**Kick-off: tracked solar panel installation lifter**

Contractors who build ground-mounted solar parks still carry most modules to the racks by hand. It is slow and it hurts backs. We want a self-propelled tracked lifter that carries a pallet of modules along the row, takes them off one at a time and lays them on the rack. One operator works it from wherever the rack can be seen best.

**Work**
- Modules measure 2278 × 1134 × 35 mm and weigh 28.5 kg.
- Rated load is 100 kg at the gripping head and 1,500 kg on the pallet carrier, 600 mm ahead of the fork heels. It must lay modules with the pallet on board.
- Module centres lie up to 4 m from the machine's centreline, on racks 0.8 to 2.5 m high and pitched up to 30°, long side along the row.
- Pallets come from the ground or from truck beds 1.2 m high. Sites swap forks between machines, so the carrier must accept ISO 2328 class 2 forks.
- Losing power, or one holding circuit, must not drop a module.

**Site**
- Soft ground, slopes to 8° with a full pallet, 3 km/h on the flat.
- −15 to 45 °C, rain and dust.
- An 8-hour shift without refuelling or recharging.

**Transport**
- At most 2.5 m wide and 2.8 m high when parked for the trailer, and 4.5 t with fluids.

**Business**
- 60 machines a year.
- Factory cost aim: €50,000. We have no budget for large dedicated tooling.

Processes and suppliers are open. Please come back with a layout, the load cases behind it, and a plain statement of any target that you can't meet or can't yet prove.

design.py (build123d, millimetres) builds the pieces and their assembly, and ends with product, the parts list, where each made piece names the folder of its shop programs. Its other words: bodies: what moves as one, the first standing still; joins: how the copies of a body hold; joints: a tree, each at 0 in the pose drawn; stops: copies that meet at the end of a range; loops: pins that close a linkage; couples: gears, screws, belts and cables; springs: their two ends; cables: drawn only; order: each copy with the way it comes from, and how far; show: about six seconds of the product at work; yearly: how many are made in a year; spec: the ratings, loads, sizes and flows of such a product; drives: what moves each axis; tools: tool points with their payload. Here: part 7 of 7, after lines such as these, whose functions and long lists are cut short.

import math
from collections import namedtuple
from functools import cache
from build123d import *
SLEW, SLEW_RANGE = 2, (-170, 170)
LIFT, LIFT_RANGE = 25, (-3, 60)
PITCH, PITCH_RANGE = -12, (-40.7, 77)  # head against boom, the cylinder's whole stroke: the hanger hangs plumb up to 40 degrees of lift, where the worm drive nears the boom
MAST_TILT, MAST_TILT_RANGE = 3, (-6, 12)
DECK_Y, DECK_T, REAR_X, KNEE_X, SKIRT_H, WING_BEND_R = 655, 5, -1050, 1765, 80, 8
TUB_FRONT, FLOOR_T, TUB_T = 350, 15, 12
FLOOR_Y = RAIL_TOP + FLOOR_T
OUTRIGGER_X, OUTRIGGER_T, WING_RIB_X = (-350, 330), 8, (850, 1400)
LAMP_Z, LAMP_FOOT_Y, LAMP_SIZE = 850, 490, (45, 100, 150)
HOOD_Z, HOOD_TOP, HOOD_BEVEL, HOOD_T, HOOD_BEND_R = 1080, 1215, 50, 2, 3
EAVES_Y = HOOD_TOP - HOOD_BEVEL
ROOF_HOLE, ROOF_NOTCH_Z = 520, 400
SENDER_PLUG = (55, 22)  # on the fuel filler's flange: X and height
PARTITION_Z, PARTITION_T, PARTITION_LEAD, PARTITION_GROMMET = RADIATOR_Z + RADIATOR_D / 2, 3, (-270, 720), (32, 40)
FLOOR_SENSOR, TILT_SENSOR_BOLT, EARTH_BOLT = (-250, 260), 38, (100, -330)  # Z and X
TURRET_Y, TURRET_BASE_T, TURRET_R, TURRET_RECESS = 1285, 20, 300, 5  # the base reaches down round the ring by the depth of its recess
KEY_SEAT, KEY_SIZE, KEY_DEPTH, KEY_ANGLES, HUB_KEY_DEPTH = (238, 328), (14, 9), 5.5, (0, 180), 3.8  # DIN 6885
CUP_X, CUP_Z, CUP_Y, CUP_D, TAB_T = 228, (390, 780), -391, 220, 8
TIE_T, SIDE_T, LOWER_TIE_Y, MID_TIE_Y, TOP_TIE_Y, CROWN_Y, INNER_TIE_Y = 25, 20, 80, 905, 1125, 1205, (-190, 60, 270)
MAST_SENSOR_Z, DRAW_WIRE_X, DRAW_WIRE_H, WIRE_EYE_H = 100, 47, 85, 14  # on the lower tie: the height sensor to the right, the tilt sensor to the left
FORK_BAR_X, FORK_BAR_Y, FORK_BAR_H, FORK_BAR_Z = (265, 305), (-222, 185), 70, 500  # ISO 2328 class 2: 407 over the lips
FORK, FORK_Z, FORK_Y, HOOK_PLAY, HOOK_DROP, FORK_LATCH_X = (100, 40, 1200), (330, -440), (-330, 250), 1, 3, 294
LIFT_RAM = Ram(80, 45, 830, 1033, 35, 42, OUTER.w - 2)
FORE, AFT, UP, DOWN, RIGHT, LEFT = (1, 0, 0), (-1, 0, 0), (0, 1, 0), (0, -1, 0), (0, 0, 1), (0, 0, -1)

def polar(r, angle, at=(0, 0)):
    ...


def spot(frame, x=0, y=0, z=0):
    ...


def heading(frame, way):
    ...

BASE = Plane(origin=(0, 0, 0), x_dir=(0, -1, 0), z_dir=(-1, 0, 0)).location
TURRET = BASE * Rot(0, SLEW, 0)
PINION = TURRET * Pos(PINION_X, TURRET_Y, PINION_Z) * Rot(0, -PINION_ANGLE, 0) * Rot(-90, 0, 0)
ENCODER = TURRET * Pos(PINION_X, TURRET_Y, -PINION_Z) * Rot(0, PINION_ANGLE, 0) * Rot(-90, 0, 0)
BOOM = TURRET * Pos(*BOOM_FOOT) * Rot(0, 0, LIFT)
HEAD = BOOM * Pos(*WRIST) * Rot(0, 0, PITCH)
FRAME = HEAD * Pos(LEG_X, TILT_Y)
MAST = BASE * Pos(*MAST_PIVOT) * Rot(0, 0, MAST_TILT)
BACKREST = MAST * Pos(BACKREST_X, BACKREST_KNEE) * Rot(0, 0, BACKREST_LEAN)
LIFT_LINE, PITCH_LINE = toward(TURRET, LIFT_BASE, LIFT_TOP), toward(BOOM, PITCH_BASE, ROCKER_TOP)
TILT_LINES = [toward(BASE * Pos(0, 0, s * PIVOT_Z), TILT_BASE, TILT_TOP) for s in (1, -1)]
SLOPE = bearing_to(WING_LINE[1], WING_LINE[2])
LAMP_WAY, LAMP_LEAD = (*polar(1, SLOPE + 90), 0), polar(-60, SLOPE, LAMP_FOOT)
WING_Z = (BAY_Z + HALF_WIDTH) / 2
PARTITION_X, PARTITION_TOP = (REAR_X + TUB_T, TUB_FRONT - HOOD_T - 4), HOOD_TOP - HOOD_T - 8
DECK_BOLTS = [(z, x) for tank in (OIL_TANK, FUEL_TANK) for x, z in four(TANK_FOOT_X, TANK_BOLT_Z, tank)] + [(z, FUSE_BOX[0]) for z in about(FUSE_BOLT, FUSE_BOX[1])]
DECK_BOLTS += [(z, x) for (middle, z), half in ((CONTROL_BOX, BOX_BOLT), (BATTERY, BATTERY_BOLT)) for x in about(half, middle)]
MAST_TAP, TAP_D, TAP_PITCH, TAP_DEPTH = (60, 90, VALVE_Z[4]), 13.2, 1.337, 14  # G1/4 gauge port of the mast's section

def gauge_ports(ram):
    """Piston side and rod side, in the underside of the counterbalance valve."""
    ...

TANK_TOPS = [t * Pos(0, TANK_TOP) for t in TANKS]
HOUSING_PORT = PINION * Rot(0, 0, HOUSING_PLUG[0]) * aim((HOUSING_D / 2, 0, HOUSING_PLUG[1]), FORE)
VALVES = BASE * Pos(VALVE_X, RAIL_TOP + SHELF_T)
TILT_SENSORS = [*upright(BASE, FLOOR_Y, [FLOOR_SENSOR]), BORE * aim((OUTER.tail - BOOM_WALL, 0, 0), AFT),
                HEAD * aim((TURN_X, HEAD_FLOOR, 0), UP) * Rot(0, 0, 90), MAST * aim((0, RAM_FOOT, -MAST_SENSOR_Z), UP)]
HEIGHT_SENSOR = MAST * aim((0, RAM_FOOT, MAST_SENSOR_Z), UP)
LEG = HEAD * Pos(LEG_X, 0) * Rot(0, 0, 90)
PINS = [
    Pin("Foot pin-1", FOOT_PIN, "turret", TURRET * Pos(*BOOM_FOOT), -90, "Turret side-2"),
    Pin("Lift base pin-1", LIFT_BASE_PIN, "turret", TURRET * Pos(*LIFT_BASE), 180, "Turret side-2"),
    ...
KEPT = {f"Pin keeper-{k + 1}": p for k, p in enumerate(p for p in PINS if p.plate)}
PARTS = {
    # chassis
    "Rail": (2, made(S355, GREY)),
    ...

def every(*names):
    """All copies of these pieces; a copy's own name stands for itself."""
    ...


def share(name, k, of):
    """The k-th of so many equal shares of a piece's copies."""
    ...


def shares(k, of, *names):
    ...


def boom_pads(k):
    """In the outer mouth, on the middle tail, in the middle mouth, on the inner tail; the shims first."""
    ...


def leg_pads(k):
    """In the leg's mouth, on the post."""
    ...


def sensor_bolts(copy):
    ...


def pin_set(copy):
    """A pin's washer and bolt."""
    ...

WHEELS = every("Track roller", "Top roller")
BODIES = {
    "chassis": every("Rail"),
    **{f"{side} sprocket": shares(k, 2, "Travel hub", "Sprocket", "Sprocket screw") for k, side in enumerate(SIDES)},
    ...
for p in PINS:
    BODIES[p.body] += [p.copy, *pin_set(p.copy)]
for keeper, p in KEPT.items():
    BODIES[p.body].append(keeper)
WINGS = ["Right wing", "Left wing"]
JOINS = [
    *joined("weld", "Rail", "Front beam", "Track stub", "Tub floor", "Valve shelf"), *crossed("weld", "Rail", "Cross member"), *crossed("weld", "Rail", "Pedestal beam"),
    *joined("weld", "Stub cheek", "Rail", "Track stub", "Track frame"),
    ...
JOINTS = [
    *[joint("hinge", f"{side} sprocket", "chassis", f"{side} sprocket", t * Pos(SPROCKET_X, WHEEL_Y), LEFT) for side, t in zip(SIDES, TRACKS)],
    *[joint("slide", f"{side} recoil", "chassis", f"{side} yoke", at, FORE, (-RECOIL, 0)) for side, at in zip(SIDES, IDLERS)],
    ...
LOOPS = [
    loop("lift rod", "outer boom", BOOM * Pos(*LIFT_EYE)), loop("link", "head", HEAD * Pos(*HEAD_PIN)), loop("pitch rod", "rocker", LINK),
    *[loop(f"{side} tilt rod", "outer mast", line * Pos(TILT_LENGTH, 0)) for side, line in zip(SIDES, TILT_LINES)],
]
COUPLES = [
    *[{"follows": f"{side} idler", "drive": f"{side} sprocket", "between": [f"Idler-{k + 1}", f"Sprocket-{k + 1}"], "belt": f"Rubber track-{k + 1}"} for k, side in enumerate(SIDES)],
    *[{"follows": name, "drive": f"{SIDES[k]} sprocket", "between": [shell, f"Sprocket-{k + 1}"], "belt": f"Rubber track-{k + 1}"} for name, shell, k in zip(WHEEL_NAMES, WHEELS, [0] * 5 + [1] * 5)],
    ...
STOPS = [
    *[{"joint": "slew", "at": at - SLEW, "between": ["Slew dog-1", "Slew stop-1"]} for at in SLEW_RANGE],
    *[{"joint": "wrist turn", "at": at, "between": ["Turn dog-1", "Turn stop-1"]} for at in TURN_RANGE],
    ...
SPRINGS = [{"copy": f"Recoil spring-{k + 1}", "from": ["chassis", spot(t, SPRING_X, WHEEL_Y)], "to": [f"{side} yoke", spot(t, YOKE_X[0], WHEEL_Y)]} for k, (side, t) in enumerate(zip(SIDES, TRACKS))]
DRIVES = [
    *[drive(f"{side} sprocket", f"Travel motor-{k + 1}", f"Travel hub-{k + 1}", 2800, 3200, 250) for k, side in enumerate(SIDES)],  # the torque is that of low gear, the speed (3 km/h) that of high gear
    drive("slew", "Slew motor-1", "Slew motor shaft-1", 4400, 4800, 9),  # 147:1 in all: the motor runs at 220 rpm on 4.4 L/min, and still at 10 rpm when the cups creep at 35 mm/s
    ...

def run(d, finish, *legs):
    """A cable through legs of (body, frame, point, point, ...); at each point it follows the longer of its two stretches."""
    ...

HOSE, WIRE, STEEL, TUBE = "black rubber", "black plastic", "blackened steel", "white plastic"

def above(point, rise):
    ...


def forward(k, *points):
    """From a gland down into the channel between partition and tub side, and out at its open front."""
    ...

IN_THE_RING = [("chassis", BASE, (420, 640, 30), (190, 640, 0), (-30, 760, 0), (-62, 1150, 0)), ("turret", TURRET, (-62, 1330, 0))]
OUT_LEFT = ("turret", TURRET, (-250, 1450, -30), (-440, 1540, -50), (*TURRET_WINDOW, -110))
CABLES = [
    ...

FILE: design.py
    *[run(5, WIRE, forward(4 + k, *way, (520, 540, 610 * s), *[(x, DECK_Y - SKIRT_H / 2, s * (WING_Z - 200)) for x in WING_RIB_X], (1690, 520, s * 790),
                           *[(*polar(depth, SLOPE + 90, LAMP_LEAD), s * LAMP_Z) for depth in (-55, -20, 24)])) for k, (s, way) in enumerate(((1, []), (-1, [(440, 620, 400), (400, 660, 0), (420, 610, -500)])))],
    # sensor looms: the mast's tilt, height and pressure, the chassis' tilt and the fuel level; up the pedestal to the lift pressures, the slew encoder and the boom's tilt
    *[run(6, WIRE, forward(6, (480, 620, 420), (720, 620, 300), (1050, 520, 20 * s), (1620, 450, 20 * s)), ("outer mast", at, (-150, 40 * s, 10), (-75, 0, 14), (-34, 0, 14)))
      for s, at in ((-1, TILT_SENSORS[3]), (1, HEIGHT_SENSOR))],
    run(1, "steel", ("outer mast", HEIGHT_SENSOR, (DRAW_WIRE_X, 0, DRAW_WIRE_H)), ("inner mast", MAST, (DRAW_WIRE_X, CROWN_Y - WIRE_EYE_H - 10, MAST_SENSOR_Z))),  # the draw wire, which its sensor pays out
    run(6, WIRE, forward(6, (480, 620, 420), (720, 620, 300), (890, 520, 140)), ("chassis", VALVES, *[(MAST_TAP[0] + x, *MAST_TAP[1:]) for x in (110, 58)])),
    run(6, WIRE, forward(6, (440, 480, 380), (400, 430, -100), (210, 420, -185), *[(FLOOR_SENSOR[1] - x, FLOOR_Y + 14, FLOOR_SENSOR[0]) for x in (75, 34)])),
    run(6, WIRE, forward(6, (440, 480, 380), (400, 430, -100), (300, 415, -460), (100, 410, -545), (-250, 420, -550), (-370, 560, -550), (-370, 740, -590), (-370, 980, -770), (-450, 1080, -835)),
        ("chassis", TANK_TOPS[1], (SENDER_PLUG[0] + 60, SENDER_PLUG[1] + 75, 0), above((*SENDER_PLUG, 0), 50), (*SENDER_PLUG, 0))),
    *[run(6, WIRE, forward(7, (480, 640, 400), (490, 640, 170)), *IN_THE_RING, *way) for way in (
        *[(("turret", TURRET, (20, 1600, -40), (140, 1690, -75)), ("lift barrel", LIFT_LINE, (120, -10, -78), (x - 10, y - 70, -60), (x, y - 105, -10), (x, y - 58, 0))) for x, y, _ in gauge_ports(LIFT_RAM)],
        (OUT_LEFT, ("turret", TURRET, (-380, 1540, -210)), ("turret", ENCODER, (0, 0, TURRET_BASE_T + 150), (0, 0, TURRET_BASE_T + 80))),
        (OUT_LEFT, ("turret", TURRET, (-520, 1650, -160)), ("outer boom", BOOM, (-200, -20, -120), (-480, 0, -40)), ("outer boom", TILT_SENSORS[1], (-85, 0, 14), (-34, 0, 14))))],
    # rubber lips close the gaps between partition and hood
    *[run(12, HOSE, ("chassis", BASE, *[(*p, PARTITION_Z + PARTITION_T / 2) for p in edge])) for (rear, front), top in [(PARTITION_X, PARTITION_TOP + 2)] for edge in (
        ((rear - 4, DECK_Y), (rear - 4, EAVES_Y)), ((rear - 4, EAVES_Y), (rear + HOOD_BEVEL - 4, top)), ((rear + HOOD_BEVEL, top), (front - HOOD_BEVEL, top)), ((front - HOOD_BEVEL, top), (front - 2, EAVES_Y)),
        ((front - 2, EAVES_Y), (front - 2, DECK_Y)))],
    run(10, HOSE, ("chassis", BASE, (TUB_FRONT - 1, EAVES_Y + 5, -ROOF_NOTCH_Z + 10), (TUB_FRONT - 1, EAVES_Y + 5, ROOF_NOTCH_Z - 10))),  # edge trim
]


# ---- Order of assembly
def put(names, way=None, frame=BASE, travel=300, **words):
    names = [names] if isinstance(names, str) else names
    return {"put": every(*names)} | ({"from": heading(frame, way), "travel": travel} if way else {}) | words


def put_sides(name, first=RIGHT, frame=BASE, travel=300):
    """The first half of the copies from one side, the second from the other."""
    names = every(name) if isinstance(name, str) else name
    return [put(names[:len(names) // 2], first, frame, travel), put(names[len(names) // 2:], [-v for v in first], frame, travel)]


def put_along(name, moves, frame=BASE):
    return put(name, path=[heading(frame, m) for m in moves])


def singly(name, way, frame=BASE, travel=300):
    return [put(c, way, frame, travel) for c in every(name)]


def group(name, *steps):
    return {"group": name, "steps": list(steps)}

def pinned(*names, then=()):
    """Each pin goes in from its keeper's side, and takes its washer and bolt from the other; then: the further way out."""
    steps = []
    for p in (next(p for p in PINS if p.copy == c) for c in every(*names)):
        washer, bolt = pin_set(p.copy)
        steps += [put_along(copy, [(0, 0, out), *then], p.place) for copy, out in ((p.copy, -p.size[1] - 5), (washer, 20), (bolt, 45))]
    return steps


def bearings(piece, k, way, frame=BASE):
    return put([f"{piece} inner-{k}", f"{piece} outer-{k}"], way, frame)


def wheel_ends(kind, k):
    """Bearing, seal and collar into the right end of the k-th wheel, then into its left."""
    return [step for n, way in ((2 * k + 1, RIGHT), (2 * k + 2, LEFT)) for step in (bearings(f"{kind} bearing", n, way), put(f"{kind} seal-{n}", way), put(f"{kind} collar-{n}", way))]


def keepers(*plates):
    """The pins' keepers, welded to these pieces."""
    kept = {keeper: p for keeper, p in KEPT.items() if p.plate in every(*plates)}
    return put(list(kept), LEFT, next(iter(kept.values())).place, 20)


def put_sensor(copy, way, frame=BASE, travel=300):
    return [put(copy, way, frame, travel), put(sensor_bolts(copy), way, frame, travel)]


def on_four_walls(names, frame, travel):
    """Copies for the top, bottom, right and left wall, each from its own side."""
    n = len(names) // 4
    return [put(names[k * n:(k + 1) * n], way, frame, travel) for k, way in enumerate((UP, DOWN, RIGHT, LEFT))]


def pad_pegs(kind, k):
    """Into the top and the bottom of a boom tube, then into its sides."""
    return put_sides(share(f"Narrow pad {kind}", k, 2), UP, BOOM, 25) + put_sides(share(f"Wide pad {kind}", k, 4), RIGHT, BOOM, 25)


def tail_pads(k):
    return [step for kind in ("shim", "pad") for step in put_sides(share(f"Narrow {kind}", k, 4), UP, BOOM, 30) + put_sides(share(f"Wide {kind}", k, 8), RIGHT, BOOM, 30)]


def anchored(kind, k, way, frame):
    """A stud goes in with its jam nut on, and takes the other nut from behind."""
    stud, back = f"{kind} stud-{k}", [-v for v in way]
    return [group(stud, put(stud), put(f"{kind} jam nut-{k}", back, frame)), put(f"@{stud}", way, frame, 60), put(f"{kind} nut-{k}", back, frame, 40)]


OUT = (RIGHT, LEFT)
ROLLER_PARTS = ("Mast roller stub", "Mast roller", "Mast roller cap")  # the stub is welded on bare
ORDER = [
    # chassis weldment
    put("Cross member"), *put_sides("Rail"), put("Pedestal beam", UP), put("Front beam", FORE), *put_sides("Track stub"), *put_sides("Stub cheek"),
    *[step for k in range(2) for step in (
        group(f"track frame {k}", put(share("Track frame", k, 2)), put(shares(k, 2, "Bulkhead", "Frame rib"), DOWN), put(share("Yoke guide", k, 2), FORE, travel=400), put(share("Top bracket", k, 2), UP),
              put(share("Frame end", k, 2), AFT), put(share("Drive plate", k, 2), AFT), put(share("Drive gusset", k, 2), OUT[1 - k])),
        put(f"@track frame {k}", OUT[k]))],
    put("Pivot lug", UP), put("Tilt lug", UP), keepers("Pivot lug", "Tilt lug"), put("Valve shelf", UP), put("Tub floor", UP),
    group("pedestal", put("Pedestal wall-1"), *[put(f"Pedestal wall-{k}", UP, travel=900) for k in (2, 3, 4)], put("Ring seat", UP), put("Slew stop", UP)), put("@pedestal", UP),
    put("Tub side", UP), put("Tub rear", UP), put("Partition", UP, travel=900),
    *put_sides("Outrigger"), *put_sides("Rear gusset"),
    *[step for k in range(2) for step in (
        group(f"wing {k}", put(WINGS[k]), put(shares(k, 2, "Outer skirt", "Inner skirt"), DOWN), put(share("Wing rib", k, 2), DOWN)), put(f"@wing {k}", UP, travel=500))],
    put("Hood post", UP), *put_sides("Rib grommet", FORE, travel=30), put("Partition grommet", RIGHT, travel=30),
    # track units
    *[step for k in range(2) for step in (
        group(f"tensioner {k}", put(shares(k, 2, "Grease ram", "Spring rod")), put(share("Recoil spring", k, 2), FORE), put(share("Yoke back", k, 2), FORE), put(share("Spring nut", k, 2), FORE),
              group(f"idler {k}", put(share("Idler", k, 2)), put(share("Idler axle", k, 2), RIGHT), *wheel_ends("Idler", k), *put_sides(share("Yoke arm", k, 2))),
              put(f"@idler {k}", FORE), put(share("Yoke screw", k, 2), AFT, travel=50)),
        put_along(f"@tensioner {k}", [(250, 0, 0), (0, -500, 0)]))],
    put("Grease ram bolt", AFT, travel=50),
    *[step for k, (shell, axle) in enumerate(zip(WHEELS, every("Roller axle", "Top axle"))) for step in (
        group(shell, put(shell), put(axle, RIGHT), *wheel_ends("Roller", k)),
        put(f"@{shell}", DOWN, travel=150) if shell.startswith("Track") else put_along(f"@{shell}", [(0, 90, 0), (0, 0, 400 * (-1) ** k)]))],
    *[put(every(piece)[k::2], OUT[k], travel=40) for piece in ("Roller washer", "Roller bolt") for k in range(2)], *put_sides("Valve cover"), *put_sides("Cover bolt"),
    *[step for k in range(2) for step in (
        put(shares(k, 2, "Travel motor", "Travel hub"), OUT[k]), put_along(share("Drive screw", k, 2), [(0, 0, 190 * (2 * k - 1)), (0, -500, 0)]), put(share("Sprocket", k, 2), OUT[k]), put(share("Sprocket screw", k, 2), OUT[k]))],
    put("Rubber track", in_place="wound"),
    put("Lamp grommet", LAMP_WAY, travel=30), *[put(shares(k, 2, "Lamp housing", "Lamp lens"), LAMP_WAY) for k in range(2)], put("Lamp nut", [-v for v in LAMP_WAY], travel=30),
    # counterweight, power pack, tanks and controls
    *singly("Counterweight", AFT), put("Counterweight bolt", AFT), put("Counterweight nut", FORE, travel=30),
    put("Engine mount", UP), group("power pack", put("Engine"), put("Gear pump", LEFT), put("Pump screw", LEFT)), put(["@power pack", "Radiator"], UP, travel=900),
    *singly("Engine nut", UP, travel=30)[0::2], put_along(every("Engine nut")[1::2], [(0, 30, 0), (0, 0, -170), (0, 900, 0)]),
    put("Radiator bolt", UP, travel=30), put("Partition washer", RIGHT, travel=30), put("Partition bolt", RIGHT, travel=30), put("Earth bolt", UP), *put_sensor("Tilt sensor-1", UP),
    put("Valve bank", UP), put("Valve bolt", UP), put("Valve nut", DOWN, travel=30), put("Pressure sensor-3", FORE),
    *[step for k, port in enumerate(("Return filter", "Fuel filler")) for step in (
        group(f"tank {k}", put(share("Tank trough", k, 2)), put(share("Tank end", k, 2), UP, travel=450), put(share("Tank lid", k, 2), UP), put(shares(k, 2, "Tank foot", "Drain boss"), DOWN),
              put(share("Tank ring", k, 2), UP), put(f"Screw plug-{k + 1}", DOWN), put(port, UP, travel=450), put(share("Tank port bolt", k, 2), UP, travel=20)),
        put(f"@tank {k}", UP, travel=600))],
    put("Tank bolt", UP, travel=30), put(["Battery", "Fuse box", "Control box"], UP), put(["Battery bolt", "Box bolt"], UP, travel=35),
    *[put_along([c for c, (z, _) in zip(every("Deck nut"), DECK_BOLTS) if s * z > 0], [(0, -90, 0), (0, 0, 600 * s)]) for s in (1, -1)],
    put(["Driver board", "Radio receiver"], UP), put("Board screw", UP), put("Control box lid", UP), put("Lid screw", UP),
    # hood
    group("hood", put("Hood front"), *put_sides("Hood side"), group("hood rear", put("Hood rear"), put("Hatch nut", FORE)), put("@hood rear", AFT),
          put("Door jamb", DOWN, travel=600), group("hood roof", put("Hood roof"), put("Roof nut", DOWN)), put("@hood roof", UP), *put_sides("Door"),
          *[put(shares(k, 8, "Hinge pin", "Hinge socket"), OUT[k // 4]) for k in range(8)], *[put(shares(k, 4, "Latch pan", "Latch handle"), OUT[k // 2]) for k in range(4)],
          *put_sides("Latch screw", LEFT), *put_sides("Latch tongue", LEFT), *put_sides("Tongue screw", LEFT), put("Stop button", AFT), put("Stop contacts", FORE), put("Beacon", UP), put("Beacon nut", DOWN)),
    put("@hood", UP, travel=700), *put_sides(every("Hood screw")[:10]), put(every("Hood screw")[10:], AFT), put("Engine hatch", AFT), put("Hatch screw", AFT), put("Roof lid", UP), put("Roof screw", UP),
    # slewing ring and turret
    put(["Slewing ring outer", "Slewing ring inner"], UP), put("Ring screw", UP),
    group("turret", put("Turret base"), put("Slew dog", DOWN), put("Slew housing", UP), put("Turret web", UP), put("Shelf rib", UP), put("Turret shelf", FORE), put("Lift lug", UP),
          put("Turret side", UP, travel=700), put("Slew gusset", UP), keepers("Turret side"),
          bearings("Pinion bearing", 1, DOWN), put("Slew pinion", DOWN, travel=400), bearings("Upper bearing", 1, UP), put("Circlip", UP),
          *[put_along(key, [(8, 0, 0), (0, 0, 110)], PINION * Rot(0, 0, angle)) for key, angle in zip(every("Key"), KEY_ANGLES)], put("Motor dowel", UP),
          put(["Slew motor", "Slew motor shaft"], UP), put("Motor screw", UP), put("Screw plug-3", RIGHT, HOUSING_PORT, 40), put(["Slew encoder", "Encoder pinion"], FORE, ENCODER, 100), put("Encoder bolt", UP)),
    put("@turret", UP), put("Turret screw", UP, travel=50),
    # boom
    group("boom",
          put("Outer boom"), put("Boom cap", AFT, BOOM), *put_sides("Foot cheek", frame=BOOM), put("Foot boss", RIGHT, BOOM), *put_sides("First collar", frame=BOOM), put("Cylinder saddle", UP, BOOM),
          put("Mouth strap", FORE, BOOM), put("Telescope lug", UP, BOOM), put("Tray bracket", RIGHT, BOOM), put("Tray", UP, BOOM), keepers("First collar", "Telescope lug"), *put_sides("Foot bush", frame=BOOM),
          *put_sensor("Tilt sensor-2", AFT, BOOM),
          *[step for k in (1, 2) for step in anchored("Rope", k, FORE, BOOM)],
          group("stages",
                put("Middle boom"), put("Tail lug", AFT, BOOM), *put_sides("Second collar", frame=BOOM), put("Collar strap", FORE, BOOM), put("Collar sole", DOWN, BOOM), keepers("Second collar"),
                put("Tail sheave", AFT, BOOM), put("Tail pin", RIGHT, BOOM),
                group("inner boom",
                      put("Inner boom"), put("Rope anchor", AFT, BOOM), put("Stop collar", FORE, BOOM, 500), *put_sides("Pitch ear", frame=BOOM), put("Cross arm", UP, BOOM), put("Chain bracket", AFT, BOOM), *put_sides("Nose cheek", frame=BOOM),
                      put(["Wrist boss", "Rocker boss"], RIGHT, BOOM), keepers("Pitch ear"), *put_sides("Wrist bush", frame=BOOM), *put_sides("Rocker bush", frame=BOOM),
                      *pad_pegs("dowel", 1), *tail_pads(3)),
                put("@inner boom", FORE, BOOM, 1600), *[put(pad, FORE, BOOM, 200) for pad in boom_pads(2)], *pad_pegs("screw", 1),
                *pad_pegs("dowel", 0), *tail_pads(1), put("Rope sheave", UP, BOOM), *pinned("Rope pin")),
          put("@stages", FORE, BOOM, 1700), *[put(pad, FORE, BOOM, 200) for pad in boom_pads(0)], *pad_pegs("screw", 0), put("Rope keep", DOWN, BOOM), put("Keep bolt", FORE, BOOM),
          put(["Telescope barrel", "Telescope rod"], UP, BOOM), *pinned("Cylinder pin-5", "Telescope pin"), put("Saddle cap", UP, BOOM), put("Saddle screw", UP, BOOM),
          put("Wrist valve", UP, BOOM), put("Wrist valve bolt", UP, BOOM),
          put_along("Drag chain", [(0, 55, 0), (0, 0, 250)], BOOM), put(["Tray bolt", "Chain screw"], UP, BOOM, 20), put("Tray nut", DOWN, BOOM)),
    put("@boom", UP, travel=500), *pinned("Foot pin"), put(["Lift barrel", "Lift rod"], FORE, TURRET, 400), *pinned("Lift base pin", "Lift rod pin"),
    put(["Pressure sensor-1", "Pressure sensor-2"], DOWN, LIFT_LINE, 30),
    # wrist
    group("head", put("Head base"), put("Head side", UP, HEAD), put("Head front", FORE, HEAD), put("Turn stop", DOWN, HEAD), keepers("Head side"),
          put(["Worm drive", "Worm motor", "Worm output"], DOWN, HEAD), put("Worm drive screw", UP, HEAD), *put_sensor("Tilt sensor-3", UP, HEAD)),
    group("rocker", put("Rocker tie"), *put_sides("Rocker", frame=BOOM), keepers("Rocker")), put("@rocker", UP, BOOM),
    put_along(["Pitch barrel", "Pitch rod"], [(120, 0, 0), (0, 300, 0)], BOOM), *pinned("Ear pin-1"),
    group("link", put("Link boss"), *put_sides("Link plate", frame=BOOM), *put_sides("Link eye", frame=BOOM), put(every("Link bush")[0::2], RIGHT, BOOM), put(every("Link bush")[1::2], LEFT, BOOM)),
    put("@link", UP, BOOM), *pinned("Rocker pin"), put("@head", DOWN, HEAD), *pinned("Wrist pin", "Link pin"),
    group("hanger",
          put("Hanger side-1"), put(["Leg back", "Leg front"], LEFT, HEAD), put(["Arm top", "Arm bottom"], LEFT, HEAD), put("Hanger side-2", LEFT, HEAD), put("Hanger flange", UP, HEAD),
          put("Turn dog", UP, HEAD), put("Hose bracket", LEFT, HEAD), keepers("Hanger side"),
          group("post", put("Plunge post"), put("Post foot", DOWN, HEAD), put(["Plunge barrel", "Plunge rod"], UP, HEAD), put("Post pin", RIGHT, HEAD), *put_sides("Post clip", frame=HEAD, travel=30),
                *on_four_walls(share("Wide pad dowel", 1, 2), LEG, 30), *on_four_walls(share("Wide shim", 3, 4), LEG, 30), *on_four_walls(share("Wide pad", 3, 4), LEG, 30)),
          put("@post", DOWN, HEAD, 900), *pinned("Ear pin-2"),
          *[put(pad, DOWN, HEAD, 100, aside={c: heading(HEAD, (0, -150, 0)) for c in BODIES["post"] if not c.startswith(("Tilt", "Actuator"))}) for pad in leg_pads(0)],
          *on_four_walls(share("Wide pad screw", 1, 2), LEG, 30),
          put(["Tilt actuator", "Tilt shaft"], DOWN, HEAD), put("Actuator screw", UP, HEAD, 40)),
    put("@hanger", DOWN, HEAD), put("Flange bolt", DOWN, HEAD, 35),
    group("tilt fork", put("Fork disc"), put("Tilt fork", UP, HEAD)), put("@tilt fork", DOWN, HEAD), *put_sides("Tilt fork screw", frame=HEAD),
    group("vacuum frame",
          put("Frame pan"), put("Pan backing", UP, HEAD), *put_sides("Cup bar", FORE, HEAD), *put_sides("Bar sleeve", FORE, HEAD, 60), put(every("Cup tab")[0:8:2] + every("Cup tab")[8:] + ["Handle"], UP, HEAD),
          *[step for k in range(4) for step in (group(f"bar end {k}", put(f"Bar end-{k + 1}"), put(f"Cup tab-{2 * k + 2}", UP, HEAD)), put(f"@bar end {k}", OUT[k in (1, 2)], HEAD))],
          *put_sides("Bar bolt", FORE, HEAD), *put_sides("Bar nut", AFT, HEAD, 20), *put_sides("Pan bolt", FORE, HEAD), *put_sides("Pan nut", AFT, HEAD, 20),
          *put_sides("Pan grommet", frame=HEAD, travel=30), put(["Vacuum pump", "Vacuum reservoir"], UP, HEAD), put("Vacuum screw", UP, HEAD),
          group("neck", put("Neck"), put("Neck disc", UP, HEAD), put("Neck foot", DOWN, HEAD)), put("@neck", UP, HEAD), put("Neck washer", DOWN, HEAD), put("Neck bolt", DOWN, HEAD),
          *put_sides("Pan lid", frame=HEAD, travel=800), *put_sides("Pan screw", FORE, HEAD, 20),
          put("Vacuum monitor", UP, HEAD, 60), put("Monitor screw", UP, HEAD, 60),
          *[step for k in range(8) for step in (group(f"stem {k}", put(f"Cup stem-{k + 1}"), put(f"Stem nut-{2 * k + 2}", UP, HEAD)), put(f"@stem {k}", DOWN, HEAD))],
          put(every("Stem nut")[0::2], UP, HEAD), put("Suction cup", DOWN, HEAD)),
    put("@vacuum frame", DOWN, HEAD), *singly("Disc bolt", DOWN, HEAD, 30),
    # mast
    group("mast",
          put("Outer channel"), put(["Lower tie", "Middle tie", "Top tie"], AFT, MAST), put("Ram collar", DOWN, MAST, 60), *put_sides("Tilt bracket", frame=MAST), put("Mast lug", DOWN, MAST), put("Pivot boss", RIGHT, MAST, 100),
          put(every("Pivot bush")[0::2], RIGHT, MAST, 60), put(every("Pivot bush")[1::2], LEFT, MAST, 60), *put_sides("Bracket bush", frame=MAST, travel=40), *put_sides("Bracket bolt", frame=MAST),
          *[put(shares(k, 2, "Mast ram", "Mast ram rod"), UP, MAST, 1200) for k in range(2)], put(share("Mast ram bolt", 0, 2), DOWN, MAST, 60),
          *[step for k in (1, 2, 3) for step in anchored("Chain", k, UP, MAST)], *put_sensor("Tilt sensor-4", UP, MAST), *put_sensor("Height sensor-1", UP, MAST),
          group("inner mast",
                put("Inner channel"), *put_sides("Carriage stop", LEFT, MAST, 60),
                put("Inner tie", AFT, MAST), put("Mast crown", AFT, MAST), put("Sheave hanger", DOWN, MAST, 100), keepers("Sheave hanger-1"), keepers("Sheave hanger-4", "Sheave hanger-6"),
                *[step for piece in ROLLER_PARTS for step in put_sides(share(piece, 0, 2), frame=MAST)],
                *[step for k in range(3) for step in (group(f"sheave {k}", put(share("Chain sheave", k, 3)), put(share("Sheave bush", k, 3), RIGHT, MAST)), put(f"@sheave {k}", AFT, MAST))],
                *pinned("Sheave pin"), put("Wire eye", DOWN, MAST, 40)),
          put("@inner mast", UP, MAST, 1500), put(share("Mast ram bolt", 1, 2), UP, MAST),
          group("carriage",
                put("Chain anchor"), *put_sides("Carriage plate", frame=MAST), put(["Lower fork bar", "Upper fork bar"], FORE, MAST),
                *[step for k in (4, 5, 6) for step in anchored("Chain", k, UP, MAST)],
                *[step for piece in ROLLER_PARTS for step in put_sides(share(piece, 1, 2), frame=MAST)]),
          put("@carriage", DOWN, MAST, 700)),
    put("@mast", FORE), *pinned("Pivot pin", then=[(-300, 20, 0), (0, 500, 0), (0, 0, -1800)]), *[put(shares(k, 2, "Tilt barrel", "Tilt rod"), UP, TILT_LINES[k]) for k in range(2)],
    *pinned("Cylinder pin-1", "Cylinder pin-2"), *pinned("Cylinder pin-3", "Cylinder pin-4", then=[(0, 100, 0), (-300, 0, 0), (0, 400, 0), (0, 0, -1800)]),
    *put_sides("Fork", frame=MAST), put("Fork latch", UP, MAST, 60),
    group("backrest", put("Backrest rail"), put("Backrest slat", FORE, BACKREST), *put_sides("Backrest post", frame=MAST), *put_sides("Backrest sleeve", frame=MAST)),
    put("@backrest", UP, MAST, 500), *put_sides("Backrest bolt", frame=MAST),
    *[put(shares(k, 2, "Module frame", "Module bed", "Module laminate"), UP, MAST) for k in range(2)], put("Module guard", UP, MAST),
]

SHOW = [
    {"move": {"mast lift": 120, "mast tilt": -MAST_TILT}, "seconds": 0.6},
    {"move": {"slew": -SLEW, "boom lift": -LIFT, "telescope": 9, "wrist pitch": -PITCH}, "seconds": 1.2},
    {"move": {"plunge": 148}, "seconds": 0.6},
    {"move": {"boom lift": 0, "wrist pitch": 0, "plunge": 0}, "seconds": 0.8},
    {"move": {"slew": 75, "telescope": 350, "wrist turn": -90, "mast lift": 450, "mast tilt": 5}, "seconds": 1.4},
    {"move": {"wrist pitch": -LIFT - PITCH}, "seconds": 0.4},
    {"move": {"boom lift": -15, "wrist pitch": 15 - LIFT - PITCH, "frame tilt": 20, "plunge": 180}, "seconds": 0.8},
    {"move": {"boom lift": 0, "wrist pitch": 0, "frame tilt": 0, "plunge": 0, "mast lift": 0, "mast tilt": 0}, "seconds": 0.6},
    {"move": {"slew": 0, "telescope": 0, "wrist turn": 0, "right sprocket": 360, "left sprocket": 360}, "seconds": 1.5},
]

product = {
    "name": "Tracked solar panel installation lifter",
    "yearly": 60,
    "pieces": {name: entry if "bought" in entry else {"folder": name.lower().replace(" ", "_")} | entry for name, (_, entry) in PARTS.items()},
    "bodies": BODIES,
    "joins": JOINS,
    "joints": JOINTS,
    "loops": LOOPS,
    "couples": COUPLES,
    "stops": STOPS,
    "springs": SPRINGS,
    "drives": DRIVES,
    # The limiter keeps the two payloads within the load chart and the cups' rating, which stand with the electrics
    "tools": [{"on": "Suction cup-1", "at": spot(FRAME, 0, CUP_Y), "payload_kg": 100}, {"on": "Fork-1", "at": spot(MAST, FORK_BAR_X[1] + FORK[1] + 600, FORK_Y[0] + FORK[1], FORK_Z[0]), "payload_kg": 1500}],
    "cables": CABLES,
    "order": ORDER,
    "show": SHOW,
    "spec": {"grams": 3950000, "volts": 12, "use": "vehicle, outdoor", "celsius": [-15, 45]},
}
